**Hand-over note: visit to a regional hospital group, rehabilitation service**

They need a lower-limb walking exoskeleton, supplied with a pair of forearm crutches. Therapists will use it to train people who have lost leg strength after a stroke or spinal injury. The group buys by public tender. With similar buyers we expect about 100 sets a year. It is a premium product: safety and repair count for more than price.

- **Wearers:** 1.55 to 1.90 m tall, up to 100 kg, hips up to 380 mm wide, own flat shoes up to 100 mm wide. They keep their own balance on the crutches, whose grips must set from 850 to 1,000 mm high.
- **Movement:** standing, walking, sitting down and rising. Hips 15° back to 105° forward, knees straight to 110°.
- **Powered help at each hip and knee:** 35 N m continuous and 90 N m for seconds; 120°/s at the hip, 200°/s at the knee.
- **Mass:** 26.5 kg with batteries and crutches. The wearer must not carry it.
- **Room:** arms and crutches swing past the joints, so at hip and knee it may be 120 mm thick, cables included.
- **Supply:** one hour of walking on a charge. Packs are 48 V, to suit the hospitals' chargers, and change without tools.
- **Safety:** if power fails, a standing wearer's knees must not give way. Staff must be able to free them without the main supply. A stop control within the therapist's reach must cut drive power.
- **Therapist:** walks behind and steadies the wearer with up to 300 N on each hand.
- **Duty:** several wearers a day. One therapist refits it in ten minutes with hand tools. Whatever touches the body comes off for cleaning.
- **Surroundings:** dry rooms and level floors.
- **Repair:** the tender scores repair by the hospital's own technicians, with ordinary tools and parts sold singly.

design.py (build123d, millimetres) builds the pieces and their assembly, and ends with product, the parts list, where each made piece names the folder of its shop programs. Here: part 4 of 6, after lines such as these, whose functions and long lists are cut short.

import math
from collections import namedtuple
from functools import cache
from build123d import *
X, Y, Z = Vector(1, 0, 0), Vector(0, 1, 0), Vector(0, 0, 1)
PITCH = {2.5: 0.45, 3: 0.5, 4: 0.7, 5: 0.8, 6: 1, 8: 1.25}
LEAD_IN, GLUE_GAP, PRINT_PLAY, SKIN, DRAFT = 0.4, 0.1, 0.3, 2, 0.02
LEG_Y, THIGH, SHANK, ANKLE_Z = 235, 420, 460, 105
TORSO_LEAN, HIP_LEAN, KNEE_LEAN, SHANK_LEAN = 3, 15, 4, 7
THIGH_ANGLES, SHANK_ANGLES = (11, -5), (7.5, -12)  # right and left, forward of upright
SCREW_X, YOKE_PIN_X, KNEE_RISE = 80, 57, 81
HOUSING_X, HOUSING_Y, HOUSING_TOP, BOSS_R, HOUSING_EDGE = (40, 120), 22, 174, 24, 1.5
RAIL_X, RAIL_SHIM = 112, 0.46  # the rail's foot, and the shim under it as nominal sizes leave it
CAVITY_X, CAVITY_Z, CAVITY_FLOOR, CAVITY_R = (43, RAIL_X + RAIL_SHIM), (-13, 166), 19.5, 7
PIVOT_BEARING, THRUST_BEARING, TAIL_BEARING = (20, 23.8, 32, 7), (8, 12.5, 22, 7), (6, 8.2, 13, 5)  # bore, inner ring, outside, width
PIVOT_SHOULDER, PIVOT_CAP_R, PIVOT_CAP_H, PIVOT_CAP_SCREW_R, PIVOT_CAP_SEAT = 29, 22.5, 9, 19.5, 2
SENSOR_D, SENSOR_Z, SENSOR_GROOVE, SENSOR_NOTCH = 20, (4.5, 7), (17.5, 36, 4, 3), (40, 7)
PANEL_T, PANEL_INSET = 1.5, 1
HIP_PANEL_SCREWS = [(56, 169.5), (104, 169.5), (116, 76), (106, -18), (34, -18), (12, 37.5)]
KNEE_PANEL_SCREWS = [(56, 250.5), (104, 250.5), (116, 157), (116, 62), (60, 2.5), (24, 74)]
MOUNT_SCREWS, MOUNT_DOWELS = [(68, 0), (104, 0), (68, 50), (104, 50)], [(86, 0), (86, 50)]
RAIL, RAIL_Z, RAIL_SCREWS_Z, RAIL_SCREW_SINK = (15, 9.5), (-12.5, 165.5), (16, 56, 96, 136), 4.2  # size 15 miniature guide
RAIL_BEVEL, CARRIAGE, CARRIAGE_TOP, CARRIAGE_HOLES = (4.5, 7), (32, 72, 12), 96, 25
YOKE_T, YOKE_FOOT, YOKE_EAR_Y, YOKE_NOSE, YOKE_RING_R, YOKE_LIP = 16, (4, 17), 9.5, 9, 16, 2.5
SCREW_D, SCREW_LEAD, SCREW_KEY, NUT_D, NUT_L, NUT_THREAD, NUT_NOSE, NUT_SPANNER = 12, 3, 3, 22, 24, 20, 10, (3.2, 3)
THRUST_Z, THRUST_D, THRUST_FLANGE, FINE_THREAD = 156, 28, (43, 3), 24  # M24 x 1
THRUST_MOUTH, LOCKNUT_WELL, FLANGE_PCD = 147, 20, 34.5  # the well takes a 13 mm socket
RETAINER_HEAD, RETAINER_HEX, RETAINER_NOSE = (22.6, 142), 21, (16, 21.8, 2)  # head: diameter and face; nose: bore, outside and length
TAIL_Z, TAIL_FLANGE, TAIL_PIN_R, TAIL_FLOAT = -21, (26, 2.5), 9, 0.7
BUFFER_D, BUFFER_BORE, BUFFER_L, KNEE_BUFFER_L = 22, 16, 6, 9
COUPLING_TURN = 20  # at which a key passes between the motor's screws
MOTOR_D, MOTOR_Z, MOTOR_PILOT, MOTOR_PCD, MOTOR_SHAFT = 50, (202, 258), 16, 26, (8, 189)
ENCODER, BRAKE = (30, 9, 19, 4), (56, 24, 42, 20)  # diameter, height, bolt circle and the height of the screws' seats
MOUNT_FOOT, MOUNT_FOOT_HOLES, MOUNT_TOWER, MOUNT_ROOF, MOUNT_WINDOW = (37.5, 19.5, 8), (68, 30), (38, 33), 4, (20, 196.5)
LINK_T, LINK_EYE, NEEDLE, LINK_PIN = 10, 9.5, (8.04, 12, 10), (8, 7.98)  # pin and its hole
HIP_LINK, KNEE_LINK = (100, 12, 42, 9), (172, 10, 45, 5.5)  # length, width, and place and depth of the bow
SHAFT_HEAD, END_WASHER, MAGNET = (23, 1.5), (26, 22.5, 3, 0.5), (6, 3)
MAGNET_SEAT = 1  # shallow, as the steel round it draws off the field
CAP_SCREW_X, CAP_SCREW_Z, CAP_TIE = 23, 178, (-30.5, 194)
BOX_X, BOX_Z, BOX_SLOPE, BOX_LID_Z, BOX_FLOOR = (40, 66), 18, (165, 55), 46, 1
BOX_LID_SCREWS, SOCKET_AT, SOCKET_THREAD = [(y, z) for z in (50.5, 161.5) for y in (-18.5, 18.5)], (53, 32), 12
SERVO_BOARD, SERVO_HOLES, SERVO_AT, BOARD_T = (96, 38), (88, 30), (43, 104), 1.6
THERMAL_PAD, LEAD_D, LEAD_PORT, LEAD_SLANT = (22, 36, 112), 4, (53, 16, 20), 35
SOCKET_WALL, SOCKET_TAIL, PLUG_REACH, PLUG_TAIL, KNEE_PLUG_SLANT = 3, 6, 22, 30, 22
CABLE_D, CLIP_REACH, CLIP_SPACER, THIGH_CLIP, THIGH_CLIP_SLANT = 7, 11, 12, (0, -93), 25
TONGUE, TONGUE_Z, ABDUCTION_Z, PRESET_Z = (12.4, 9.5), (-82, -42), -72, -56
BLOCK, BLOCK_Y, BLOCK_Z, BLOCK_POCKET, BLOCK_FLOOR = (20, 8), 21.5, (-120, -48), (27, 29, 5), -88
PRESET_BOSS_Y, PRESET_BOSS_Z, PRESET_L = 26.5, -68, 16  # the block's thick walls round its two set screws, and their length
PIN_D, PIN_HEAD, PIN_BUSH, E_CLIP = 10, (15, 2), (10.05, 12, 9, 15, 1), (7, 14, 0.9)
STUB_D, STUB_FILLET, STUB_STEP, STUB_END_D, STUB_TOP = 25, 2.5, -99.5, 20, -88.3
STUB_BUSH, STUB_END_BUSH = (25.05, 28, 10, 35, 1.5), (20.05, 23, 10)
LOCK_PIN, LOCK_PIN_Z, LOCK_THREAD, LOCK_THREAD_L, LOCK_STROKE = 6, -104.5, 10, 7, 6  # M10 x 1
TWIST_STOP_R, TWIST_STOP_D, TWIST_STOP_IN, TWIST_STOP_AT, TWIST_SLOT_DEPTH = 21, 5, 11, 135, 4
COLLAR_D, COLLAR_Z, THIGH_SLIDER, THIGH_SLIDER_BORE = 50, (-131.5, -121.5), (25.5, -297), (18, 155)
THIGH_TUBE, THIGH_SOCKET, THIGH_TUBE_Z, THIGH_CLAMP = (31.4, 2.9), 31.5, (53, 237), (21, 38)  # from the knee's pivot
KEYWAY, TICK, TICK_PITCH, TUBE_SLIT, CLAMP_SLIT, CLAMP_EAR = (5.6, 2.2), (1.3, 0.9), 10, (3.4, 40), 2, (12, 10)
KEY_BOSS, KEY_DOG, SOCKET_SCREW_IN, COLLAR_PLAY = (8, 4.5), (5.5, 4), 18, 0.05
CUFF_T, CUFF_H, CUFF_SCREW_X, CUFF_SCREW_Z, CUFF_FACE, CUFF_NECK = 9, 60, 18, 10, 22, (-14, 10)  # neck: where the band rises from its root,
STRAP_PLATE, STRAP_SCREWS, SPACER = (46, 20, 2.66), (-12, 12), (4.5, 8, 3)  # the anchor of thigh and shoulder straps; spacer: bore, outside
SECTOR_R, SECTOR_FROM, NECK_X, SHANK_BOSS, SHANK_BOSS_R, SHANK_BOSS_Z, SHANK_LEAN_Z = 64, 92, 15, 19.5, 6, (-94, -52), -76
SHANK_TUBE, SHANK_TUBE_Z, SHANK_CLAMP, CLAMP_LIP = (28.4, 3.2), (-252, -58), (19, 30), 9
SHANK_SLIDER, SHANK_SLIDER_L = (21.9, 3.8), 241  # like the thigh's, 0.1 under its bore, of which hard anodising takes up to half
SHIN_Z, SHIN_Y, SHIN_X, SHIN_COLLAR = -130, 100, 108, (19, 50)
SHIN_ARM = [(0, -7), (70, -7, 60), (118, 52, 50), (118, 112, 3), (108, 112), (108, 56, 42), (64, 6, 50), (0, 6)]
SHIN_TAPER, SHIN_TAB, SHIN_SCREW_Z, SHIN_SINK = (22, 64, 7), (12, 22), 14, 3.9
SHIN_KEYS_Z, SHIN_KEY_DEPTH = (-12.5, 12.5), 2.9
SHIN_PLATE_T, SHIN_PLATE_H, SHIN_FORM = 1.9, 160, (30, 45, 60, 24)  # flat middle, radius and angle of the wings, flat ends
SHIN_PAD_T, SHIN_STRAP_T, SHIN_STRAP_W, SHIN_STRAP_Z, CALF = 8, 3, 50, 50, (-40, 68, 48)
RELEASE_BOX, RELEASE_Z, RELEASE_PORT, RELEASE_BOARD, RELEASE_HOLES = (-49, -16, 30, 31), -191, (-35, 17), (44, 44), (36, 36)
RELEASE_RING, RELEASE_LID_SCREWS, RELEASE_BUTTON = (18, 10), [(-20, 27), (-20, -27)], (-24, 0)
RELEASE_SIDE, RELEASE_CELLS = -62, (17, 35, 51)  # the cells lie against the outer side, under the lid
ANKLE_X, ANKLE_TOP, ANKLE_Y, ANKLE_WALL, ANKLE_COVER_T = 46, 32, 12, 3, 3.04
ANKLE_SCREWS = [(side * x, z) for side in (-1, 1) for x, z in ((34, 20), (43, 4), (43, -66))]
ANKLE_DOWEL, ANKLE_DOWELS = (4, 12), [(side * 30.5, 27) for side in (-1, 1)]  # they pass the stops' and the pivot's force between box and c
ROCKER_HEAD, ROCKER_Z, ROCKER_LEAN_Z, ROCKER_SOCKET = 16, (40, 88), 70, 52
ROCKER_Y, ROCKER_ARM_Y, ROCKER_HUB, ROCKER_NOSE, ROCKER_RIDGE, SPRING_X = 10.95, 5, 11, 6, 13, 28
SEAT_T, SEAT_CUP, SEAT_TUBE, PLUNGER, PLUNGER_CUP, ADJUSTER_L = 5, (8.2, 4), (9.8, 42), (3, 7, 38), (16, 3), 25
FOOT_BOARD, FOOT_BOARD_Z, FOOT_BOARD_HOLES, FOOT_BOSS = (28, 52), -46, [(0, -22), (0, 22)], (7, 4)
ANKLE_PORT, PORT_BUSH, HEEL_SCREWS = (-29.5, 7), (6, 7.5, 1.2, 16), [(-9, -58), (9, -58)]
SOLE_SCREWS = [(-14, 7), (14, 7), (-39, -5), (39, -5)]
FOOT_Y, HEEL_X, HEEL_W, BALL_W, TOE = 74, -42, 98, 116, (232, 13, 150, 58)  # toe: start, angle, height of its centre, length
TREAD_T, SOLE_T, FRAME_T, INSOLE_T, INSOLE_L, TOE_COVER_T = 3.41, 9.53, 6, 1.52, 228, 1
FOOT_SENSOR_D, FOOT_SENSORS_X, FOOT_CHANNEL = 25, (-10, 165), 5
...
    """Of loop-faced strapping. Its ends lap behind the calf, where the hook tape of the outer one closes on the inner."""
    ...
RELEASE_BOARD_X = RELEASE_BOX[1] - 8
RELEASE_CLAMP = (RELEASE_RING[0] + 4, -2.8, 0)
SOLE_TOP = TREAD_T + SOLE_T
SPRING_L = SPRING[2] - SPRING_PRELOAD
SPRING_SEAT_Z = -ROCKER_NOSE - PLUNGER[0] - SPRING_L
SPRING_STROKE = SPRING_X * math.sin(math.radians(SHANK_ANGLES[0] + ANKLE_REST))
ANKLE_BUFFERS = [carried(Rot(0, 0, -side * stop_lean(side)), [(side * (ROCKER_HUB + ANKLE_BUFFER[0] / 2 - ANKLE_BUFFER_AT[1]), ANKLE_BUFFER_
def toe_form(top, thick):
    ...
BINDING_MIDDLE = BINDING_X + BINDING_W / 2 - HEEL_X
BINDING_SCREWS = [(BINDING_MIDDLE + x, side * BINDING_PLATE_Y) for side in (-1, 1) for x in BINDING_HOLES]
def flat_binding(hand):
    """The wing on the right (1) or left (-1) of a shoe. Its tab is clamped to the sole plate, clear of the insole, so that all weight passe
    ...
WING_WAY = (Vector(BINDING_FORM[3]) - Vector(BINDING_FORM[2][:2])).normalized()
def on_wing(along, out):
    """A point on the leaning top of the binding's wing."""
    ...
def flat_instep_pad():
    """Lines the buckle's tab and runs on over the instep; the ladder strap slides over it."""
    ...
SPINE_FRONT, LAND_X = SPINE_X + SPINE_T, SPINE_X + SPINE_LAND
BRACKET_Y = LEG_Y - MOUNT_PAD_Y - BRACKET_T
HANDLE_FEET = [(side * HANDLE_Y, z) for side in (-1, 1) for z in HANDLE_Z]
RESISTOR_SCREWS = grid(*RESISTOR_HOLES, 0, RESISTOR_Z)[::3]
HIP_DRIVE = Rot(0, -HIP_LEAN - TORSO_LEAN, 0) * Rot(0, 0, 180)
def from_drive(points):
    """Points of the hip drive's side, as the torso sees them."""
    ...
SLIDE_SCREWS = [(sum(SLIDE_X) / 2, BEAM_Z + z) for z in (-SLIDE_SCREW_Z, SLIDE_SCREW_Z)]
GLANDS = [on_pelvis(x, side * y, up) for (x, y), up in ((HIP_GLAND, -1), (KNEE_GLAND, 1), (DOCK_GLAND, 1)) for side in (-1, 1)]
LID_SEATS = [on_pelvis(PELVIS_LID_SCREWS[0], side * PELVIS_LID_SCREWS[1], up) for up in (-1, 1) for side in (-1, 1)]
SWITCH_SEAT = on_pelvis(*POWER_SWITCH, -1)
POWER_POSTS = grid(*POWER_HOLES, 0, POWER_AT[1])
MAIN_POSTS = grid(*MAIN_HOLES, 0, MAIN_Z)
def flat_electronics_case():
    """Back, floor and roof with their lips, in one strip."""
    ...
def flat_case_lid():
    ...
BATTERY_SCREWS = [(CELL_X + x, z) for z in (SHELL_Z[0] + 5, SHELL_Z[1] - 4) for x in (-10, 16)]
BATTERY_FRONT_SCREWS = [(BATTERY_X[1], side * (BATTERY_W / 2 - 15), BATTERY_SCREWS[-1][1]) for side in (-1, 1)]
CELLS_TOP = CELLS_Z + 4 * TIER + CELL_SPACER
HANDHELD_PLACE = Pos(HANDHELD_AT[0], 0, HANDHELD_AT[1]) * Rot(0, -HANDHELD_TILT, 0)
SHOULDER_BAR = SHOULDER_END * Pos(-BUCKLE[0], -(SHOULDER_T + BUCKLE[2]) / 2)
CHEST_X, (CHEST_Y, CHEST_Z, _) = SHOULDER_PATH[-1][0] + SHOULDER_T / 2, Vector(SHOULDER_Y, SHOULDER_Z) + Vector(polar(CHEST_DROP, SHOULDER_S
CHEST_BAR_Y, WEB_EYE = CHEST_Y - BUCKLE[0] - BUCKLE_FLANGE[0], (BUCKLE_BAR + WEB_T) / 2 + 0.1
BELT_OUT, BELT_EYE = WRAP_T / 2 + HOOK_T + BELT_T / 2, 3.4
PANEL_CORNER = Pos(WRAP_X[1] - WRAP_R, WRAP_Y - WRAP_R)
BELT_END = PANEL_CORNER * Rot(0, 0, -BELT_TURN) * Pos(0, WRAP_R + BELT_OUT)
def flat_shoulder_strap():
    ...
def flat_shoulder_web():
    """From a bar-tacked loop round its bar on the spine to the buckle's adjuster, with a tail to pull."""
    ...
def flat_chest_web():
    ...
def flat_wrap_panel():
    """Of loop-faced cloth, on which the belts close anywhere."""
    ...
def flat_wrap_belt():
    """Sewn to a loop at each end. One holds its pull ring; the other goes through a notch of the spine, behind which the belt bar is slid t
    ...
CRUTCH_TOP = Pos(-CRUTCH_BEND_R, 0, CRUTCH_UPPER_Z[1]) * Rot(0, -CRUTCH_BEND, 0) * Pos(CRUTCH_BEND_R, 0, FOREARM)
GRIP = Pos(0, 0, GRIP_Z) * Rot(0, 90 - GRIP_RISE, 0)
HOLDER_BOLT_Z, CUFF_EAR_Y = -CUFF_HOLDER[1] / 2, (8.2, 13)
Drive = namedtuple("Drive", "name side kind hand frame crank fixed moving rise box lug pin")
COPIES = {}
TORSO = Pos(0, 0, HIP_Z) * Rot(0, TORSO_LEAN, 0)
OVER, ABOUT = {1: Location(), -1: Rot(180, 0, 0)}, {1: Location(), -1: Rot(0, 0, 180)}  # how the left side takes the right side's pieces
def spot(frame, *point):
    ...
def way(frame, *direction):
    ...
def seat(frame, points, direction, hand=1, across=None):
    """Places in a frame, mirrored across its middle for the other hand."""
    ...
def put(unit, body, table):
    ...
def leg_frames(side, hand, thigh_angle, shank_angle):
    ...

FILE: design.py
def drive_frames(leg, kind):
    if kind == "hip":
        frame, crank, hand, lug, length, rise = TORSO * Pos(0, -leg.hand * LEG_Y, 0) * HIP_DRIVE, leg.hip, -leg.hand, HIP_LUG, HIP_LINK[0], 0
        fixed, moving, box = "hip drive", "hip crank", frame * Pos(SCREW_X, 0, 0)
    else:
        frame, crank, hand, lug, length, rise = leg.knee * Rot(0, KNEE_LEAN, 0), leg.shank, leg.hand, KNEE_LUG, KNEE_LINK[0], KNEE_RISE
        fixed, moving, box = "thigh", "shank", frame * Pos(SCREW_X, 0, rise) * ABOUT[-1]
    lug = spot(frame.inverse() * crank, lug[0], 0, lug[1])
    pin = Vector(YOKE_PIN_X, 0, lug.Z + math.sqrt(length ** 2 - (YOKE_PIN_X - lug.X) ** 2))
    return Drive(f"{leg.side} {kind}", leg.side, kind, hand, frame, crank, f"{leg.side} {fixed}", f"{leg.side} {moving}", rise, box, lug, pin)


LEGS = [leg_frames(*row) for row in zip(("right", "left"), (1, -1), THIGH_ANGLES, SHANK_ANGLES)]
DRIVES = [drive_frames(leg, kind) for kind in ("hip", "knee") for leg in LEGS]


def place_drive(d):
    f, h, knee, kind, side = d.frame, d.hand, d.kind == "knee", d.kind.title(), d.side.title()
    axis, yoke, raised = f * Pos(SCREW_X, 0, d.rise), f * Pos(0, 0, d.pin.Z), f * Pos(0, 0, d.rise)
    outer, inner = (seat(f, [(0, s * HOUSING_Y, 0)], Y * s, h, X)[0] for s in (-1, 1))
    races = [p * Pos(0, 0, -PIVOT_BEARING[3]) for p in (outer, inner)]
    thrust, tail = [axis * Pos(0, 0, THRUST_Z + k * THRUST_BEARING[3]) for k in (0, 1)], axis * Pos(0, 0, CAVITY_Z[0] - TAIL_BEARING[3])
    panel_screws = seat(f, on_y(-HOUSING_Y - PANEL_T, KNEE_PANEL_SCREWS if knee else HIP_PANEL_SCREWS), -Y, h, -X)
    slant, clocked = polar(1, -90 - KNEE_PLUG_SLANT), axis * Rot(0, 0, -COUPLING_TURN)
    socket = seat(d.box, [KNEE_SOCKET], -Y, -h, (slant[0], 0, slant[1])) if knee else seat(d.box, [HIP_SOCKET], X, h, (0, 1, -1))
    put(d.name, d.fixed, {
        f"{side} {d.kind} housing": f, "Guide rail": raised, "Thrust housing": axis, "Motor mount": axis * ABOUT[h], "Motor stator": axis, "Tail cap": axis,
        "Rail screw": seat(raised, [(HOUSING_X[1] - RAIL_SCREW_SINK, 0, z) for z in RAIL_SCREWS_Z], X), "Rail shim": raised * at((RAIL_X + (h > 0) * RAIL_SHIM, 0, 0), X * -h, Z),
        "Thrust bearing outer ring": thrust, "Tail bearing outer ring": tail, "Pivot bearing outer ring": races,
        "Bearing retainer": axis, "Flange screw": seat(axis, on_z(FLANGE_TOP, FLANGE_SCREWS), Z),
        "Stop buffer": axis * Pos(0, 0, RETAINER_HEAD[1] - BUFFER_L),
        "Motor screw": seat(axis, on_z(MOTOR_Z[0] - MOUNT_ROOF, MOTOR_SCREWS), -Z),
        "Mount screw": seat(axis, on_z(HOUSING_TOP + MOUNT_FOOT[2], grid(*MOUNT_FOOT_HOLES)), Z),
        "Motor encoder": axis * Pos(0, 0, MOTOR_Z[1] + knee * BRAKE[1]),
        "Encoder screw": seat(axis, on_z(MOTOR_Z[1] + knee * BRAKE[1] + ENCODER[3], ENCODER_SCREWS), Z),
        "Knee brake": [axis * Pos(0, 0, MOTOR_Z[1])] * knee, "Brake screw": seat(axis, on_z(MOTOR_Z[1] + BRAKE[3], BRAKE_SCREWS), Z) * knee,
        f"{kind} cap A": d.box, f"{kind} cap B": d.box,
        "Cap screw": [p for s in (-1, 1) for p in seat(d.box, [(x, HOUSING_Y, CAP_SCREW_Z) for x in (-CAP_SCREW_X, CAP_SCREW_X)], Y, s)],
        "Cap tie screw": seat(d.box, on_y(-SKIN, [CAP_TIE]), -Y),
        f"{side} knee driver box" if knee else "Hip driver box": d.box, "Driver lid": d.box,
        "Servo board": d.box * at((SERVO_AT[0], 0, SERVO_AT[1]), X, Z),
        "Thermal pad": d.box * at((BOX_X[0], 0, THERMAL_PAD[2]), X, Y),
        "Servo screw": seat(d.box, on_x(SERVO_AT[0] + BOARD_T, grid(*SERVO_HOLES[::-1], 0, SERVO_AT[1])), X),
        "Driver lid screw": seat(d.box, on_x(BOX_X[1], BOX_LID_SCREWS), X),
        "Bus socket": socket, "Bus plug": socket, "Socket nut": socket[0] * at((0, 0, -SOCKET_WALL), -Z),
        "Pivot cap": [outer, inner], "Angle sensor": outer * Pos(0, 0, SENSOR_Z[0]),
        "Pivot cap screw": [p * Pos(x, y, PIVOT_CAP_SEAT) for p in (outer, inner) for x, y in PIVOT_CAP_SCREWS],
        f"{kind} panel": f * Pos(0, -HOUSING_Y if h > 0 else HOUSING_Y + PANEL_T, 0) * Plane.XZ.location,
        "Panel screw": panel_screws[0 if knee else 1:]})
    put(d.name, d.fixed, {"Knee buffer" if knee else "Stop buffer": axis * Pos(0, 0, CAVITY_Z[0])})
    if not knee:
        place_clip(d.name, d.fixed, panel_screws[0])
    shaft = outer * Pos(0, 0, -HOUSING_Y)
    put(d.name, d.moving, {
        f"{side} knee crank" if knee else "Hip crank": d.crank, "Pivot shaft": shaft, "Pivot spacer": [shaft, inner * Pos(0, 0, -HOUSING_Y)],
        "Pivot bearing inner ring": races, "End washer": inner, "End screw": inner * Pos(0, 0, sum(END_WASHER[2:])),
        "Sensor magnet": outer * Pos(0, 0, SHAFT_HEAD[1] - MAGNET_SEAT),
        "Crank pin": seat(f, [d.lug + Y * 12], -Y, h)})
    put(d.name, f"{d.name} link", {
        f"{kind} link": f * at(d.lug, d.pin - d.lug, Y.cross(d.pin - d.lug)),
        "Needle bearing": seat(f, [p + Y * (LINK_T / 2) for p in (d.lug, d.pin)], -Y, h)})
    put(d.name, f"{d.name} yoke", {
        "Yoke": yoke, "Guide carriage": yoke, "Ball nut": yoke * Pos(SCREW_X, 0, -YOKE_T / 2), "Yoke pin": seat(f, [d.pin + Y * 9], -Y, h),
        "Yoke screw": seat(yoke, on_x(CARRIAGE_TOP - YOKE_FOOT[0], grid(CARRIAGE_HOLES, CARRIAGE_HOLES)), -X)})
    put(d.name, f"{d.name} rotor", {
        "Ball screw": axis, "Coupling": clocked, f"{kind} motor rotor": axis, "Screw locknut": axis * Pos(0, 0, THRUST_TOP),
        "Coupling screw": seat(clocked, COUPLING_SCREWS, -Y), "Thrust bearing inner ring": thrust, "Tail bearing inner ring": tail})


def place_clip(unit, body, foot):
    put(unit, body, {"Clip spacer": foot, "Cable clip": foot * Pos(0, 0, CLIP_SPACER), "Clip screw": foot * Pos(0, 0, CLIP_SPACER + 2)})


def place_anchor(unit, body, bed):
    put(unit, body, {"Strap spacer": [bed * Pos(x, 0, 0) for x in STRAP_SCREWS], "Strap plate": bed * Pos(0, 0, SPACER[2]),
                     "Strap screw": [bed * Pos(x, 0, SPACER[2] + STRAP_PLATE[2]) for x in STRAP_SCREWS]})


def place_collar(unit, body, piece, place, size, slider=None):
    put(unit, body, {piece: place, "Clamp screw": seat(place, on_y(3 - CLAMP_EAR[1], clamp_screws(size)), -Y)})
    if slider:
        put(unit, body, {"Key screw": seat(place, [(0, KEYWAY[1] - 0.3 - slider / 2 - 10 - KEY_DOG[1], 0)], -Y)})


def place_thigh(leg):
    s, h, f = leg.side, leg.hand, leg.hip
    unit = f"{s} thigh"
    put(unit, f"{s} hip crank", {"Pin bush": [f * at((k * TONGUE[0], 0, ABDUCTION_Z), X * k) for k in (-1, 1)]})
    pin, lock = (f * at((-BLOCK[0], 0, z), -X, Z) for z in (ABDUCTION_Z, LOCK_PIN_Z))
    put(unit, f"{s} hip block", {
        "Abduction block": f, "Abduction pin": pin, "Pin clip": pin * Pos(0, 0, -2 * BLOCK[0] - 0.12 - E_CLIP[2]),
        "Stub bush": f * Pos(0, 0, BLOCK_FLOOR - 1 - STUB_END_BUSH[2]), "Stub flange bush": f * at((0, 0, BLOCK_Z[0]), -Z),
        "Twist stop pin": seat(f, on_z(BLOCK_Z[0] + TWIST_STOP_IN, TWIST_STOPS[:1]), -Z, h),
        "Twist lock body": lock, "Preset screw": seat(f, [(0, TONGUE[1] + PRESET_L, PRESET_Z)], Y, h)})
    put(unit, f"{s} abduction lock", {"Abduction lock screw": seat(f, [(0, -TONGUE[1] - PRESET_L, PRESET_Z)], -Y, h)})
    put(unit, f"{s} twist lock", {"Twist lock pin": lock})
    across = polar(1, THIGH_CLIP_SLANT)
    place_clip(unit, f"{s} hip block", seat(f, on_y(-BLOCK_Y, [THIGH_CLIP]), -Y, h, (across[0], 0, across[1]))[0])
    put(unit, f"{s} thigh slider", {"Thigh slider": f * ABOUT[h], "End washer": f * Pos(0, 0, STUB_TOP), "End screw": f * Pos(0, 0, STUB_TOP + sum(END_WASHER[2:]))})
    collar = leg.knee * Pos(0, 0, THIGH_KEY_Z) * OVER[h]
    strap = collar * flat_thigh_strap()[1].place
    place_collar(unit, unit, "Thigh clamp", collar, THIGH_CLAMP, THIGH_SLIDER[0])
    put(unit, unit, {
        "Thigh tube": leg.knee * ABOUT[h], "Socket screw": seat(leg.knee, [(0, -HOUSING_Y, THIGH_TUBE_Z[0] + SOCKET_SCREW_IN)], -Y, h),
        "Thigh cuff": collar, "Thigh strap": strap, "Thigh hook tape": strap, "Thigh pad": collar * flat_thigh_pad()[1].place, "Thigh pad tape": collar * thigh_pad_tape()[1].place,
        "Cuff screw": seat(collar, on_y(CUFF_FACE + CUFF_T, CUFF_SCREWS), Y)})
    place_anchor(unit, unit, collar * at((0, CUFF_FACE + CUFF_T, 0), Y, Z))


def place_shank(leg):
    s, h, f, side = leg.side, leg.hand, leg.tube, leg.side.title()
    unit, shin = f"{s} shank", f * Pos(0, 0, SHIN_Z) * OVER[h]
    straps = [shin * Pos(0, 0, z) * flat_shin_strap()[1].place for z in (-SHIN_STRAP_Z, SHIN_STRAP_Z)]
    studs = [(SHIN_Y, z) for z in (-SHIN_SCREW_Z, SHIN_SCREW_Z)]
    put(unit, unit, {f"{side} shank tube": f, "Socket screw": f * at((-SHANK_BOSS, 0, SHANK_LEAN_Z), -X)})
    place_collar(unit, unit, f"{side} shank clamp", f * Pos(0, 0, SHANK_KEY_Z) * OVER[h], SHANK_CLAMP, SHANK_SLIDER[0])
    place_collar(f"{s} shin", unit, "Shin bracket", shin, SHIN_COLLAR)
    put(f"{s} shin", unit, {
        "Shin plate": shin * flat_shin_plate()[1].place, "Shin pad": shin * flat_shin_pad()[1].place,
        "Shin strap": straps, "Shin hook tape": straps,
        "Shin nut": seat(shin, on_x(SHIN_X - SHIN_PLATE_T, studs), -X), "Shin screw": seat(shin, on_x(SHIN_ARM[2][0] - SHIN_SINK, studs), X),
        "Shin key screw": seat(shin, [(0, SHIN_KEY_DEPTH - SHANK_TUBE[0] / 2 - 8 - KEY_DOG[1], z) for z in SHIN_KEYS_Z], -Y)})
    if s == "left":
        box = f * Pos(0, 0, RELEASE_Z) * OVER[h]
        button = seat(box, on_y(RELEASE_SIDE, [RELEASE_BUTTON]), -Y, 1, Z)
        put("release", unit, {
            "Release box": box, "Release lid": box * Plane.YZ.offset(RELEASE_BOX[0]).location, "Release board": box * at((RELEASE_BOARD_X, 0, 0), -X, Y),
            "Release button": button, "Button nut": button, "Release cells": box * Pos(RELEASE_BOX[0] + SKIN + PRINT_PLAY + RELEASE_CELLS[0] / 2, RELEASE_SIDE + SKIN, 0),
            "Board screw": seat(box, on_x(RELEASE_BOARD_X - BOARD_T, grid(*RELEASE_HOLES)), -X),
            "Cover screw": seat(box, on_x(RELEASE_BOX[0], RELEASE_LID_SCREWS), -X) + seat(box, [RELEASE_CLAMP], -Y)})

def place_foot(leg):
    s, h, side, f = leg.side, leg.hand, leg.side.title(), leg.sole
    unit, box = f"{s} foot", leg.foot * ABOUT[h]
    put(unit, f"{s} shank slider", {
        f"{side} shank slider": leg.tube * Pos(0, 0, SLIDER_FOOT_Z), "Ankle rocker": leg.ankle * ABOUT[h],
        "Socket screw": leg.ankle * at((-ROCKER_HEAD, 0, ROCKER_LEAN_Z), -X), "Pin bush": [leg.ankle * at((0, k * ROCKER_Y, 0), Y * k) for k in (-1, 1)]})
    face = -ANKLE_Y - ANKLE_COVER_T
    pin, wings = box * at((0, face, 0), -Y, -Z), f * Pos(0, 0, SOLE_TOP)
    instep, lean = wings * Pos(INSTEP_X, 0, 0) * ABOUT[-h] * Plane.YZ.location, WING_WAY.cross(Z)
    tab = instep * at(on_wing(BUCKLE_AT, 0), lean, -Z)
    put(unit, unit, {
        f"{side} ankle box": leg.foot, "Ankle cover": box * Pos(0, -ANKLE_Y, 0) * Plane.XZ.location, "Ankle cover screw": seat(box, on_y(face, ANKLE_SCREWS), -Y),
        "Lead bush": box * Pos(h * ANKLE_PORT[0], ANKLE_PORT[1], ANKLE_TOP), "Ankle buffer": seat(leg.foot, on_y(ANKLE_Y, ANKLE_BUFFERS), -Y, h),
        "Ankle dowel": seat(box, on_y(face + ANKLE_DOWEL[1], ANKLE_DOWELS), -Y), "Ankle pin": pin, "Pin clip": pin * Pos(0, 0, -ANKLE_GRIP - 0.12 - E_CLIP[2]),
        "Foot board": box * Pos(0, ANKLE_Y - FOOT_BOSS[1], FOOT_BOARD_Z) * Plane.XZ.location,
        "Foot board screw": seat(box * Pos(0, 0, FOOT_BOARD_Z), on_y(ANKLE_Y - FOOT_BOSS[1] - BOARD_T, FOOT_BOARD_HOLES), -Y),
        "Tread": f * toe_form(TREAD_T, TREAD_T).place, f"{side} sole plate": f * toe_form(SOLE_TOP, SOLE_T).place,
        "Toe cover": f * toe_form(SOLE_TOP + TOE_COVER_T, TOE_COVER_T).place, "Sole screw": seat(box, on_z(TREAD_T - ANKLE_Z, SOLE_SCREWS), -Z),
        "Sensor frame": f * Pos(HEEL_X, 0, SOLE_TOP + (h < 0) * FRAME_T) * OVER[h], "Insole": f * Pos(HEEL_X, 0, SOLE_TOP + FRAME_T),
        "Foot sensor": [f * Pos(x, 0, SOLE_TOP) for x in FOOT_SENSORS_X],
        **{f"{name} binding": wings * Plane.YZ.offset(BINDING_X).location * flat_binding(k)[1].place for name, k in (("Right", 1), ("Left", -1))},
        "Binding plate": [wings * Pos(HEEL_X + BINDING_MIDDLE, k * BINDING_PLATE_Y, BINDING_T) for k in (-1, 1)],
        "Binding screw": seat(wings * Pos(HEEL_X, 0, 0), on_z(BINDING_T + BINDING_PLATE[2], BINDING_SCREWS), Z),
        "Instep strap": instep, "Instep pad": instep * flat_instep_pad()[1].place, "Buckle tab": tab, "Ratchet buckle": tab * Pos(0, 0, BUCKLE_TAB[1]) * ABOUT[-h],
        "Strap washer": tab * OVER[-1], "Buckle screw": tab * OVER[-1] * Pos(0, 0, WASHER_T),
        "Heel cup": leg.foot * Pos(0, 0, HEEL_SCREWS[0][1]) * OVER[h] * strip(HEEL_CUP_PATH, HEEL_CUP_T).place,
        "Heel screw": seat(box, on_y(ANKLE_Y + ANKLE_WALL + HEEL_CUP_T, HEEL_SCREWS), Y)})
    for end, x in (("heel", -SPRING_X), ("toe", SPRING_X)):
        foot, nose = leg.foot * Pos(x, 0, SPRING_SEAT_Z), spot(leg.foot.inverse() * leg.ankle, x, 0, 0).Z
        length = SPRING_L + math.copysign(SPRING_STROKE, nose)
        foot *= Pos(0, 0, SPRING_L + nose - length)
        put(f"{s} {end}", unit, {"Spring seat": foot, "Ankle adjuster": foot * at((0, 0, SEAT_CUP[1] - SEAT_T - ADJUSTER_L), -Z)})
        put(f"{s} {end}", f"{s} {end} plunger", {"Spring plunger": foot * Pos(0, 0, length), "Eased ankle spring" if nose > 0 else "Pressed ankle spring": foot})


def place_pelvis(leg):
    s, out = leg.side, -leg.hand
    unit, dock = f"{s} pelvis", TORSO * Pos(0, out * BATTERY_Y, 0)
    put(unit, f"{s} hip drive", {
        "Width slide": TORSO * Pos(0, 0, BEAM_Z) * OVER[out], f"{s.title()} hip bracket": TORSO,
        "Slide screw": seat(TORSO, on_y(BRACKET_Y + BRACKET_T, SLIDE_SCREWS), Y, out),
        "Bracket screw": seat(TORSO, on_y(BRACKET_Y + BRACKET_SINK, from_drive(MOUNT_SCREWS)), -Y, out),
        "Bracket dowel": seat(TORSO, on_y(BRACKET_Y + BRACKET_T + 9, from_drive(MOUNT_DOWELS)), -Y, out)})
    washers = seat(TORSO, [(SLIDE_X[0], y, BEAM_Z) for y in WIDTH_SCREWS_Y], -X, out)
    shoulder, belts = TORSO * Pos(0, out * SHOULDER_Y, SHOULDER_Z) * Rot(out * SHOULDER_SPLAY, 0, 0) * Plane.XZ.location, [TORSO * Pos(0, 0, z) * OVER[out] for z in BELT_Z]
    web_bar, belt_bar = shoulder * at((LAND_X + WASHER_T, -WEB_DROP, 0), X, Z), seat(TORSO, on_x(SPINE_X, [BELT_BAR_AT]), -X, out, Z)[0]
    place_anchor(unit, "torso", shoulder * at((LAND_X, 0, 0), X, Z))
    put(unit, "torso", {
        "Width washer": washers, "Width screw": [p * Pos(0, 0, 1.6) for p in washers], "Handle": TORSO * Pos(0, out * HANDLE_Y, 0),
        "Battery shelf": dock, "Battery rail": dock, "Dock plug": dock * Pos(CELL_X, 0, BATTERY_Z[0]), "Dock screw": seat(dock, on_x(SPINE_X - 3, DOCK_SCREWS), -X),
        "Shoulder strap": shoulder * flat_shoulder_strap()[1].place, "Shoulder web": shoulder * flat_shoulder_web()[1].place, "Strap buckle": shoulder * SHOULDER_BAR * Rot(90, 0, 0),
        "Web bar": web_bar, "Strap washer": [web_bar * Pos(x, 0, -WASHER_T) for x in WEB_BAR_HOLES], "Web screw": [web_bar * Pos(x, 0, BAR_T) for x in WEB_BAR_HOLES],
        "Belt bar": belt_bar, "Belt bar screw": [belt_bar * Pos(x, 0, BAR_T) for x in BELT_BAR_HOLES],
        "Wrap wing": TORSO * Pos(0, 0, WRAP_Z) * OVER[out] * Pos(0, WRAP_Y + BELT_OUT - BELT_T / 2, 0) * Plane.XZ.location,
        "Wrap belt": [p * flat_wrap_belt()[1].place for p in belts], "Hook tape": [p * PANEL_CORNER for p in belts],
        "Wrap ring": [p * BELT_END * at((RING_REACH, BELT_EYE, 0), Y, X) for p in belts]})
    put(unit, f"{s} battery", {
        "Battery shell": dock, "Battery cap": dock, "Battery base": dock, "Cell pack": dock, "Cell foam": dock * Pos(CELL_X, 0, CELLS_TOP),
        "Battery pull": dock * at((sum(BATTERY_X) / 2, out * BATTERY_W / 2, BATTERY_PULL_Z), Y * out, X * -out),
        "Battery screw": [p for k in (-1, 1) for p in seat(dock, on_y(BATTERY_W / 2, BATTERY_SCREWS), Y, k)] + seat(dock, BATTERY_FRONT_SCREWS, X)})


def place_torso():
    f, inside, rear = TORSO, SPINE_X - CASE_T, CASE_X + CASE_T
    upright, held = lambda x: f * Plane.YZ.offset(x).location, f * HANDHELD_PLACE
    display, pads = held * Pos(0, 0, HANDHELD[2] / 2 - DISPLAY[2]), upright(SPINE_FRONT + BACK_PLATE_T + PAD_TAPE[2])
    chest = f * at((CHEST_X, 0, CHEST_Z), -Z, Y)
    lower_foot, upper_foot = seat(f, on_x(inside - RESISTOR_FOOT[1], RESISTOR_SCREWS), -X, 1, -Y)
    put("torso", "torso", {
        "Spine": upright(SPINE_X), "Pelvic beam": f, "Beam screw": seat(f, on_x(LAND_X, BEAM_SCREWS), X), "Handle screw": seat(f, on_x(LAND_X, HANDLE_FEET), X),
        "Back plate": upright(SPINE_FRONT), "Back screw": seat(f, on_x(SPINE_FRONT + BACK_PLATE_T, BACK_SCREWS), X),
        "Pad tape": seat(f, on_x(SPINE_FRONT + BACK_PLATE_T, PAD_TAPES), X, 1, Y), "Back foam": pads, "Back cover": pads, "Sacral foam": pads, "Sacral cover": pads,
        **dict.fromkeys(("Wrap panel", "Edge tape"), f * Pos(0, 0, WRAP_Z) * flat_wrap_panel()[1].place),
        "Chest web": chest * flat_chest_web()[1].place, "Strap buckle": chest * at((CHEST_BAR_Y, BUCKLE[2] / 2, 0), Y, X)})
    put("power", "torso", {
        "Pelvic housing": f, "Pelvic lid": f, "Housing screw": seat(f, on_x(SPINE_X - PELVIS_WALL, PELVIS_SCREWS), -X),
        "Cover screw": [f * at(*lid) for lid in LID_SEATS], "Cable gland": [f * at(*g) for g in GLANDS],
        "Power switch": f * at(*SWITCH_SEAT), "Switch nut": f * at(*SWITCH_SEAT) * at((0, 0, -PELVIS_WALL), -Z),
        "Gland nut": [f * at(p - out * PELVIS_WALL, -out) for p, out in GLANDS],
        "Power board": f * at((POWER_AT[0], 0, POWER_AT[1]), -X, -Y), "Board screw": seat(f, on_x(POWER_AT[0] - BOARD_T, POWER_POSTS), -X)})
    put("case", "torso", {
        "Electronics case": f * Plane.XZ.location * flat_electronics_case()[1].place, "Housing screw": seat(f, on_x(inside, CASE_SCREWS), -X),
        "Board standoff": seat(f, on_x(SPINE_X, MAIN_POSTS), -X), "Clinch nut": seat(f, on_x(rear + CASE_T, CASE_LID_SCREWS), X),
        "Processor board": f * at((SPINE_X - STANDOFF_L, 0, MAIN_Z), -X, -Y), "Processor screw": seat(f, on_x(SPINE_X - STANDOFF_L - BOARD_T, MAIN_POSTS), -X),
        "Brake resistor": f * at((inside, 0, RESISTOR_Z), -X, -Y), "Thermostat": upper_foot, "Resistor screw": [lower_foot, upper_foot * Pos(0, 0, THERMOSTAT_TAB[1])],
        "Trunk grommet": f * Pos(TRUNK_HOLE[0], 0, CASE_Z[0]), "Cord grommet": f * Pos(*CORD_GLAND, CASE_Z[1] - CASE_T)})
    put("lid", "torso", {
        "Case lid": f * Pos(0, 0, sum(CASE_Z) / 2) * flat_case_lid()[1].place, "Lid screw": seat(f, on_x(CASE_X, CASE_LID_SCREWS), -X),
        "Clinch nut": seat(f, on_x(rear, CRADLE_SCREWS), X), "Stop button": f * at((CASE_X, 0, STOP_Z), -X), "Switch nut": f * at((rear, 0, STOP_Z), X),
        "Cradle": f, "Housing screw": seat(f, on_x(CASE_X - 3, CRADLE_SCREWS), -X)})
    put("handheld", "torso", {
        "Handheld face": held, "Handheld tray": held * Rot(0, 180, 0), "Display module": display,
        "Board screw": seat(display, on_z(-BOARD_T, grid(*DISPLAY_HOLES)), -Z), "Cover screw": seat(held, on_z(-SKIN, grid(*HANDHELD_SCREWS)), -Z)})


def place_crutch(unit, tip, grip):
    up = (Vector(grip) - Vector(tip)).normalized()
    rim, _, r = CRUTCH_TIP[1]
    f = at(Vector(tip) + Z * ((rim - r) * math.hypot(up.X, up.Y) + r * (1 - up.Z)), up, Y.cross(up))
    top = f * CRUTCH_TOP
    bolts = [(f * Pos(0, 0, CRUTCH_SETTING), CRUTCH_UPPER[0] / 2), (f * Pos(0, 0, GRIP_Z), GRIP_SLEEVE[0] / 2),
             (top * Pos(0, 0, HOLDER_BOLT_Z), CUFF_HOLDER[0] / 2 - 1), (top * Pos(CUFF_PIVOT[0], 0, CUFF_PIVOT[1]), CUFF_EAR_Y[1])]
    heads = [(p * at((0, -y, 0), -Y), y) for p, y in bolts]
    put(unit, "torso", {
        "Crutch shaft": f, "Crutch leg": f, "Crutch tip": f, "Grip socket": f, "Grip tube": f * GRIP,
        "Grip sleeve": f * GRIP * Pos(0, 0, GRIP_FOAM[1]), "Grip cap": f * GRIP * Pos(0, 0, GRIP_L),
        "Cuff holder": top, "Arm cuff": bolts[3][0], "Crutch bolt": [p for p, y in heads if y < 14], "Long crutch bolt": [p for p, y in heads if y > 14],
        "Crutch nut": [p * at((0, y, 0), Y) for p, y in bolts]})


def place_all():
    place_torso()
    for drive in DRIVES:
        place_drive(drive)
    for leg, tip, grip in zip(LEGS, CRUTCH_TIPS, CRUTCH_GRIPS):
        for step in (place_pelvis, place_thigh, place_shank, place_foot):
            step(leg)
        place_crutch(f"{leg.side} crutch", tip, grip)


def copies(piece, shape):
    return [copy.place * shape for copy in COPIES[piece]]


# ======================================================================== bill of materials
ANODISED, PRINTED, CLOTH = "#242528 anodised aluminium", "#2b2c2f plastic", "#19191c fabric"
MADE = [
    ("aluminium 7075-T6", ANODISED, "Right hip housing, Left hip housing, Right knee housing, Left knee housing, Hip crank, Right knee crank, Left knee crank, "
     "Tail cap, Abduction block, Thigh slider, Thigh tube, Thigh clamp, Right shank tube, Left shank tube, Right shank clamp, Left shank clamp, "
     "Shin bracket, Right ankle box, Left ankle box, Ankle cover, Ankle rocker, Right sole plate, Left sole plate, Insole, Binding plate, Spine, Pelvic beam, Width slide, "
     "Right hip bracket, Left hip bracket, Thigh cuff, Heel cup, Strap plate, Belt bar, Web bar"),
    ("aluminium 7075-T6", "anodised aluminium", "Thrust housing, Bearing retainer, Motor mount, Yoke, Hip link, Knee link, Spring seat"),
    ("aluminium 6061-T6", ANODISED, "Handle, Shin plate, Crutch leg, Crutch shaft, Grip socket, Grip tube"),
    ("aluminium 6061-T6", "aluminium", "Grip cap"),
    ("aluminium 5052-H32", "#202124 paint", "Electronics case, Case lid"),
    ("aluminium 5052-H32", "aluminium", "Rail shim"),
    ("stainless steel 303", "stainless steel", "Pivot spacer, End washer"),
    ("alloy steel 42CrMo4", "blackened steel", "Pivot shaft, Abduction pin, Ankle pin, Spring plunger, Right shank slider, Left shank slider"),
    ("PA12", PRINTED, "Hip cap A, Hip cap B, Knee cap A, Knee cap B, Hip driver box, Right knee driver box, Left knee driver box, Driver lid, "
     "Release box, Pelvic lid, Battery base, Battery cap, Battery pull, Battery shelf, Battery rail, Handheld face, Handheld tray, Cradle, Cuff holder, Arm cuff"),
    ("ABS", "#36373a plastic", "Hip panel, Knee panel"),
    ("ABS", PRINTED, "Back plate, Release lid, Pivot cap"),
    ("ABS V0", PRINTED, "Pelvic housing"),
    ("aluminium 6063-T6", ANODISED, "Battery shell"),
    ("TPU", "#b98a2c plastic", "Stop buffer, Knee buffer, Ankle buffer"),
    ("acetal (POM)", "black plastic", "Buckle tab"),
    ("rubber", "#8e1f22 rubber", "Tread"),
    ("rubber", "black rubber", "Toe cover"),
    ("foam", "#1d1e20 foam", "Back foam, Sacral foam, Thigh pad, Shin pad, Sensor frame, Cell foam"),
    ("fabric", CLOTH, "Back cover, Sacral cover, Shoulder strap, Shoulder web, Chest web, Wrap wing, Wrap panel, Wrap belt, Thigh strap, Shin strap, Right binding, Left binding, Instep pad"),
    ("FR4", "green plastic", "Servo board, Foot board, Release board, Power board, Processor board")]
STANDARD = {  # metal threads take threadlocker, and setting screws a locking patch; neither is listed
    "ISO4762 M2.5x8": "Pivot cap screw, Encoder screw, Coupling screw", "ISO4762 M3x25": "Brake screw", "ISO4762 M3x6": "Processor screw", "ISO4762 M3x8": "Yoke screw, Motor screw, Servo screw, Foot board screw",
    "ISO4762 M3x10": "Resistor screw", "ISO4762 M3x20": "Clip screw", "ISO4762 M4x10": "Rail screw", "ISO4762 M4x16": "Mount screw", "ISO4762 M5x16": "Clamp screw",
    "ISO4762 M6x16": "Bracket screw", "ISO4762 M8x30": "Width screw", "ISO7380 M3x8": "Cap screw, Panel screw", "ISO7380 M3x6": "Heel screw", "ISO7380 M4x6": "Lid screw",
    "ISO7380 M4x8": "Housing screw, Back screw, Buckle screw", "ISO7380 M4x10": "Dock screw, Belt bar screw", "ISO7380 M4x12": "Web screw", "ISO10642 M4x12": "Strap screw",
    "ISO7380 M5x10": "Shin screw", "ISO7380 M5x16": "Cuff screw", "ISO7380 M5x35": "Crutch bolt", "ISO7380 M5x40": "Long crutch bolt", "ISO10642 M3x10": "Ankle cover screw, Flange screw, Binding screw",
    "ISO10642 M5x12": "End screw", "ISO10642 M5x16": "Sole screw", "ISO10642 M6x16": "Beam screw", "ISO10642 M6x20": "Handle screw", "ISO10642 M8x25": "Slide screw",
    "ISO4026 M5x8": "Socket screw", "ISO4026 M8x16": "Preset screw, Abduction lock screw", "ISO4026 M8x25": "Ankle adjuster",
    "TAPPING 2.9x9.5": "Cap tie screw, Driver lid screw, Cover screw, Battery screw", "TAPPING 2.9x8": "Board screw",
    "ISO7089 M8": "Width washer", "ISO7093 M4": "Strap washer", "ISO7040 M5": "Crutch nut", "DIN6799 7": "Pin clip", "ISO4035 M8x0.75": "Screw locknut", "CLINCH M5": "Shin nut",
    "CLINCH M4": "Clinch nut", "STANDOFF M3x8": "Board standoff", "ISO2338 5x16": "Bracket dowel",
    "BEARING 686": "Tail bearing inner ring, Tail bearing outer ring"}
BLACK_SCREWS = "Pivot cap screw, Cap screw, Panel screw, Driver lid screw, Cover screw, Battery screw, Ankle cover screw, Lid screw, Socket screw, Rail screw, Belt bar screw, Web screw"
MOTOR = "brushless motor 48 V 200 W, 50 x 56, 0.48 N m rated, 1.4 N m peak, 4000 rpm"
INDEX_PIN = "spring-loaded indexing plunger M10 x 1, 6 mm pin, with rest position"
BALL_SCREW, GUIDE, THRUST = "ball screw 12 x 3 with machined ends and M20 x 1 nut", "miniature linear guide, size 15, extra-long carriage, 120 N m static pitch moment", "angular-contact bearing 708 AC, 25 degrees, 8 x 22 x 7"
PIVOT = "sealed full-complement ball bearing 6804, 20 x 32 x 7, 3.5 kN static"
DIE_SPRING = "shot-peened die spring ISO 10243 20 x 10 x 64, extra heavy, 99 N/mm, long life to 10.9 mm"
LADDER = "ratchet buckle with its 25 mm ladder strap"
UNITS = {  # what it is, material, finish, grams
    "Motor stator": (MOTOR, "steel", "blackened steel", 360), "Hip motor rotor": (MOTOR, "steel", "steel", 140), "Knee motor rotor": (MOTOR, "steel", "steel", 150),
    "Motor encoder": ("magnetic encoder 5 V, 1024 lines, with the absolute angle as a pulse width", "PBT-GF30", "black plastic", 12),
    "Knee brake": ("spring-applied servo brake 56 x 24, 24 V 7 W, 1.5 N m, holds off down to 12 V", "steel", "zinc steel", 320),
    "Coupling": ("clamp coupling 19 x 20, bores 6 and 8, 3 N m", "aluminium", "aluminium", 14),
    "Ball screw": (BALL_SCREW, "steel", "steel", 135), "Ball nut": (BALL_SCREW, "steel", "steel", 60),
    "Guide rail": (GUIDE, "steel", "steel", 162), "Guide carriage": (GUIDE, "steel", "steel", 122),
    "Pivot bearing inner ring": (PIVOT, "steel", "steel", 7), "Pivot bearing outer ring": (PIVOT, "steel", "steel", 13),
    "Thrust bearing inner ring": (THRUST, "steel", "steel", 4), "Thrust bearing outer ring": (THRUST, "steel", "steel", 8),
    "Needle bearing": ("drawn-cup needle bearing HK0810", "steel", "steel", 3),
    "Crank pin": ("hardened ground dowel ISO 8734 8 x 24, 60 HRC", "steel", "steel", 9), "Yoke pin": ("hardened ground dowel ISO 8734 8 x 18, 60 HRC", "steel", "steel", 7),
    "Angle sensor": ("absolute magnetic angle sensor module 5 V, 12 bit", "FR4", "green plastic", 2),
    "Sensor magnet": ("encoder magnet NdFeB N42, 6 x 3, diametrically magnetised", "steel", "nickel", 0.6),
    "Thermal pad": ("thermal gap pad 3 mm, 3 W/mK", "silicone", "#7f9fb8 plastic", 6),
    "Bus socket": ("M12 power panel socket, 6 pins, 8 A", "brass", "nickel", 12), "Bus plug": ("M12 power angled plug, 6 pins, 8 A", "PA6", "black plastic", 18),
    "Cable clip": ("P-clip for 7 mm cable", "PA6", "black plastic", 1), "Clip spacer": ("round spacer 8 x 3.4 x 12", "PA6", "black plastic", 1),
    "Cable gland": ("cable gland M16 x 1.5 for 4.5 to 10 mm", "PA6", "black plastic", 6),
    "Socket nut": ("panel nut M12 x 1", "brass", "nickel", 1.6), "Gland nut": ("gland lock nut M16 x 1.5", "PA6", "black plastic", 0.8),
    "Trunk grommet": ("grommet 18 x 21", "rubber", "black rubber", 2), "Cord grommet": ("strain-relief grommet 4 x 8", "rubber", "black rubber", 1),
    "Lead bush": ("rubber cable bush 4 x 6 x 16", "rubber", "black rubber", 0.3),
    "Pin bush": ("steel-backed PTFE flanged bush 10 x 12 x 10, 250 MPa", "steel", "steel", 3), "Stub bush": ("polymer bush 20 x 23 x 10, 80 MPa", "acetal (POM)", "#4a4a4a plastic", 2),
    "Stub flange bush": ("steel-backed PTFE flanged bush 25 x 28 x 11.5, 250 MPa", "steel", "steel", 14),
    "Key screw": ("dog-point set screw DIN 915 M8 x 14 with locking patch", "steel", "blackened steel", 4),
    "Shin key screw": ("dog-point set screw DIN 915 M8 x 12 with locking patch", "steel", "blackened steel", 3.3),
    "Twist stop pin": ("hardened ground dowel ISO 8734 5 x 16, 60 HRC", "steel", "steel", 2.5),
    "Ankle dowel": ("hardened ground dowel ISO 8734 4 x 12, 60 HRC, black oxide", "steel", "blackened steel", 1.2),
    "Strap spacer": ("round spacer 8 x 4.5 x 3", "aluminium", "aluminium", 0.3),
    "Twist lock body": (INDEX_PIN, "steel", "blackened steel", 7), "Twist lock pin": (INDEX_PIN, "steel", "blackened steel", 10),
    "Pressed ankle spring": (DIE_SPRING, "spring steel", "#d8b020 paint", 65), "Eased ankle spring": (DIE_SPRING, "spring steel", "#d8b020 paint", 65),  # at two working lengths
    "Foot sensor": ("force-sensing resistor with load puck, 25 mm, 2000 N", "PET", "#c8b060 plastic", 4),
    "Ratchet buckle": (LADDER, "aluminium", "aluminium", 28), "Instep strap": (LADDER, "TPU", "black plastic", 19),
    "Wrap ring": ("D-ring for 38 mm webbing", "acetal (POM)", "black plastic", 3),
    "Strap buckle": ("sew-on side-release buckle with adjuster, for 25 mm webbing", "acetal (POM)", "black plastic", 11),
    "Edge tape": ("binding tape, 22 mm", "fabric", CLOTH, 6),
    "Hook tape": ("sew-on hook tape, 38 mm", "fabric", CLOTH, 1.5), "Pad tape": ("self-adhesive hook and loop patch, 50 x 50", "fabric", CLOTH, 2),
    "Thigh hook tape": ("sew-on hook tape, 50 x 170", "fabric", CLOTH, 2.6), "Thigh pad tape": ("self-adhesive hook tape, 50 x 140", "fabric", CLOTH, 2.2), "Shin hook tape": ("sew-on hook tape, 50 x 95", "fabric", CLOTH, 1.5),
    "Cell pack": ("lithium-ion pack 13S2P 18650, 48 V 5 Ah, with protection board, 15 A fuse, thermistor and XT60 socket", "steel", "#2d6fb0 plastic", 1260),
    "Brake resistor": ("aluminium-housed wirewound resistor 8R2, rated 50 W on a heat sink and 1250 J in 5 s", "aluminium", "#b8923a anodised aluminium", 32),
    "Thermostat": ("bimetal thermostat TO-220, opens at 70 C, 48 V 0.5 A", "PBT-GF30", "black plastic", 2),
    "Release cells": ("primary lithium pack 9 V, three CR123A with PTC protection, lead and plug", "steel", "#2d6fb0 plastic", 52),
    "Dock plug": ("XT60 panel plug, 30 A", "PA6", "#e0b020 plastic", 6),
    "Power switch": ("latching push switch 16 mm, flat head, closes, 60 V 2 A", "PA6", "black plastic", 10),
    "Stop button": ("latching stop button 16 mm, flat head, opens, 60 V 1 A", "PA6", "#c0281e plastic", 10), "Switch nut": ("panel nut M16 x 1", "PA6", "black plastic", 1),
    "Release button": ("push button 7 mm, closes, 30 V 1 A", "PA6", "black plastic", 3), "Button nut": ("panel nut M7 x 0.75", "brass", "nickel", 0.6),
    "Display module": ("serial LCD module with touch keys, 5 V", "FR4", "#6f7f78 plastic", 45),
    "Crutch tip": ("shock-absorbing crutch tip for 22 mm tube", "rubber", "black rubber", 110), "Grip sleeve": ("foam hand grip 25 x 34", "foam", "black rubber", 15)}


def thread(male, d, pitch, start, end):
    return {"male": male, "d": d, "pitch": pitch, "from": list(start), "to": list(end)}


def on_axis(male, d, pitch, z0, z1, x=0):
    return [thread(male, d, pitch, (x, 0, z0), (x, 0, z1))]


def taps(d, points, z, depth):
    return [thread(False, d, PITCH[d], (*p, z), (*p, z + depth)) for p in points]

THREADS = {
    "Motor stator": taps(3, MOTOR_SCREWS, MOTOR_Z[0], 6) + taps(3, BRAKE_SCREWS, MOTOR_Z[1], -6) + taps(2.5, ENCODER_SCREWS, MOTOR_Z[1], -6),
    "Ratchet buckle": taps(4, [(0, 0)], 0, RATCHET_BASE), "Socket nut": on_axis(False, SOCKET_THREAD, 1, 0, 2.5), "Gland nut": on_axis(False, GLAND_THREAD, 1.5, 0, 5),
    "Coupling": [thread(False, 2.5, PITCH[2.5], (x, 0.4, z), (x, 7, z)) for x, _, z in COUPLING_SCREWS],
    "Knee brake": taps(2.5, ENCODER_SCREWS, BRAKE[1], -6), "Twist lock body": on_axis(True, LOCK_THREAD, 1, 0, -LOCK_THREAD_L),
    "Release button": on_axis(True, 7, 0.75, -SKIN, 3), "Button nut": on_axis(False, 7, 0.75, 0, 1.8),
    "Stop button": on_axis(True, 16, 1, -10, 0), "Power switch": on_axis(True, 16, 1, -10, 0), "Switch nut": on_axis(False, 16, 1, 0, 4),
    "Guide rail": [thread(False, 4, 0.7, (RAIL_X, 0, z), (RAIL_X - 8, 0, z)) for z in RAIL_SCREWS_Z],
    "Guide carriage": [thread(False, 3, 0.5, (CARRIAGE_TOP, *p), (CARRIAGE_TOP + 5.5, *p)) for p in grid(CARRIAGE_HOLES, CARRIAGE_HOLES)],
    "Ball screw": on_axis(True, 8, 0.75, THRUST_TOP - 1, THRUST_TOP + 6), "Ball nut": on_axis(True, NUT_THREAD, 1, 0, NUT_NOSE),
    "Bus socket": on_axis(True, SOCKET_THREAD, 1, 0, -SOCKET_TAIL) + on_axis(True, SOCKET_THREAD, 1, 2.5, 11), "Bus plug": on_axis(False, SOCKET_THREAD, 1, 3, 11),
    "Cable gland": on_axis(True, GLAND_THREAD, 1.5, 0, -8), "Key screw": on_axis(True, 8, 1.25, 0, -10), "Shin key screw": on_axis(True, 8, 1.25, 0, -8),
    "Thrust housing": on_axis(False, FINE_THREAD, 1, THRUST_MOUTH, THRUST_Z - 1), "Bearing retainer": on_axis(True, FINE_THREAD, 1, THRUST_MOUTH, THRUST_Z - RETAINER_NOSE[2]),
    "Abduction block": [thread(False, LOCK_THREAD, 1, (-BLOCK[0], 0, LOCK_PIN_Z), (-STUB_D / 2, 0, LOCK_PIN_Z))], "Tail cap": on_axis(True, FINE_THREAD, 1, TAIL_Z + 2, CAVITY_Z[0]),
    **{f"{d.side.title()} {d.kind} housing": on_axis(False, FINE_THREAD, 1, TAIL_Z + d.rise, CAVITY_Z[0] + d.rise, SCREW_X) for d in DRIVES}}


def bill():
    pieces = {name: {"folder": name.lower().replace(" ", "_"), "material": material, "finish": finish} for material, finish, names in MADE for name in names.split(", ")}
    pieces |= {name: {"bought": standard} for standard, names in STANDARD.items() for name in names.split(", ")}
    pieces |= {name: dict(zip(("bought", "material", "finish", "grams"), row)) for name, row in UNITS.items()}
    for name in BLACK_SCREWS.split(", "):
        pieces[name]["finish"] = "blackened steel"
    for name, threads in THREADS.items():
        pieces[name]["threads"] = threads
    return pieces


def of(unit, piece):
    """The copies of a piece in one unit; 'crank' finds 'Hip crank' and 'Left knee crank' alike."""
    return [c for name, known in COPIES.items() for c in known if c.unit == unit and (name == piece or piece[0].islower() and name.lower().endswith(piece))]


def one(unit, piece, k=0):
    return of(unit, piece)[k].name


# ======================================================================== joins
def joins():
    found = []

    def join(unit, kind, pairs):
        for a, b in pairs:
            firsts, seconds = of(unit, a), of(*b) if isinstance(b, tuple) else of(unit, b)
            found.extend([c.name, seconds[k % len(seconds)].name, kind] for k, c in enumerate(firsts))

    for d in DRIVES:
        u = d.name
        join(u, "press", [("Needle bearing", "link"), ("Crank pin", "crank"), ("Yoke pin", "Yoke")])
        # transition fits, held between shoulders by end screw, retainer and locknut
        join(u, "press", [("Pivot bearing outer ring", f"{d.kind} housing"), ("Pivot bearing inner ring", "Pivot shaft"), ("Thrust bearing outer ring", "Thrust housing"),
                          ("Thrust bearing inner ring", "Ball screw"), ("Tail bearing inner ring", "Ball screw")])
        join(u, "clamp", [("Coupling", "Ball screw"), ("Coupling", "motor rotor")])
        join(u, "glue", [("Sensor magnet", "Pivot shaft"), ("Angle sensor", "Pivot cap")])
        found += [[one(u, "Stop buffer"), one(u, "Bearing retainer"), "glue"], [one(u, "buffer", -1), one(u, "Tail cap"), "glue"]]
    for leg in LEGS:
        s = leg.side
        join(f"{s} thigh", "press", [("Pin bush", (f"{s} hip", "crank")), ("Stub bush", "Abduction block"), ("Stub flange bush", "Abduction block"), ("Twist stop pin", "Abduction block")])
        join(f"{s} thigh", "glue", [("Thigh tube", (f"{s} knee", "knee housing"))])
        join(f"{s} thigh", "glue", [("Thigh pad tape", "Thigh cuff"), ("Thigh pad", "Thigh pad tape")])  # the pad peels off at this tape
        join(f"{s} thigh", "sew", [("Thigh hook tape", "Thigh strap")])
        join(f"{s} thigh", "clamp", [("Thigh clamp", "Thigh tube")])
        join(f"{s} thigh", "snap", [("Pin clip", "Abduction pin")])
        join(f"{s} shank", "glue", [("shank tube", (f"{s} knee", "crank"))])
        join(f"{s} shank", "clamp", [("shank clamp", "shank tube")])
        join(f"{s} shin", "clamp", [("Shin bracket", (f"{s} shank", "shank tube"))])
        join(f"{s} shin", "press", [("Shin nut", "Shin plate")])
        join(f"{s} shin", "glue", [("Shin pad", "Shin plate"), ("Shin strap", "Shin plate")])  # by self-adhesive hook tape
        join(f"{s} shin", "sew", [("Shin hook tape", "Shin strap")])
        join(f"{s} foot", "press", [("Pin bush", "Ankle rocker"), ("Lead bush", "ankle box"), ("Ankle buffer", "ankle box"), ("Ankle dowel", "ankle box")])
        join(f"{s} foot", "snap", [("Pin clip", "Ankle pin")])
        join(f"{s} foot", "glue", [("shank slider", "Ankle rocker"), ("Tread", "sole plate"), ("Toe cover", "sole plate"), ("Sensor frame", "sole plate"),
                                   ("Foot sensor", "sole plate"), ("Insole", "Sensor frame")])
        join(f"{s} foot", "sew", [("Instep strap", "Left binding" if leg.hand > 0 else "Right binding"), ("Buckle tab", f"{s.title()} binding"), ("Instep pad", "Buckle tab")])
        join(f"{s} pelvis", "press", [("Bracket dowel", (f"{s} hip", "hip housing"))])
        join(f"{s} pelvis", "glue", [("Dock plug", "Battery shelf"), ("Battery pull", "Battery shell"), ("Cell foam", "Cell pack")])
        join(f"{s} pelvis", "sew", [("Wrap belt", "Wrap wing")])  # this seam closes the belt's loop; with the belt bars drawn out the wrap comes off for washing
        join(f"{s} pelvis", "sew", [("Hook tape", "Wrap belt"), ("Strap buckle", "Shoulder strap")])
        join(f"{s} pelvis", "sew", [("Wrap ring", "Wrap belt")])  # in sewn loops, in which they may swing
        join(f"{s} pelvis", "tie", [("Wrap belt", "Belt bar"), ("Shoulder web", "Web bar"), ("Shoulder web", "Strap buckle")])
        join(f"{s} crutch", "press", [("Crutch tip", "Crutch leg"), ("Grip sleeve", "Grip tube")])
        join(f"{s} crutch", "glue", [("Grip cap", "Grip tube"), ("Grip tube", "Grip socket")])
    join("release", "clamp", [("Release box", ("left shank", "shank tube"))])
    join("torso", "glue", [("Pad tape", "Back plate"), ("Back cover", "Back foam"), ("Sacral cover", "Sacral foam")])
    found += [[c.name, "Back foam-1" if k else "Sacral foam-1", "glue"] for k, c in enumerate(of("torso", "Pad tape"))]  # the pads peel off at these patches
    join("torso", "sew", [("Chest web", ("right pelvis", "Shoulder strap")), ("Strap buckle", ("left pelvis", "Shoulder strap"))])
    join("torso", "tie", [("Chest web", "Strap buckle")])
    join("torso", "sew", [("Edge tape", "Wrap panel")])
    join("torso", "sew", [("Wrap panel", ("right pelvis", "Wrap wing"))])  # it swings open on this seam once the belts' hook tapes are peeled off
    join("case", "press", [("Board standoff", "Electronics case"), ("Clinch nut", "Electronics case")])
    join("case", "snap", [("Trunk grommet", "Electronics case"), ("Cord grommet", "Electronics case")])
    join("lid", "press", [("Clinch nut", "Case lid")])
    join("handheld", "snap", [("Handheld face", ("lid", "Cradle"))])
    return found


# ======================================================================== joints and drives
def joint(name, kind, on, moves, frame, point, axis, span=None, **more):
    return {"name": name, "type": kind, "on": on, "moves": moves, "at": spot(frame, point), "axis": way(frame, axis), **({"range": span} if span else {}), **more}
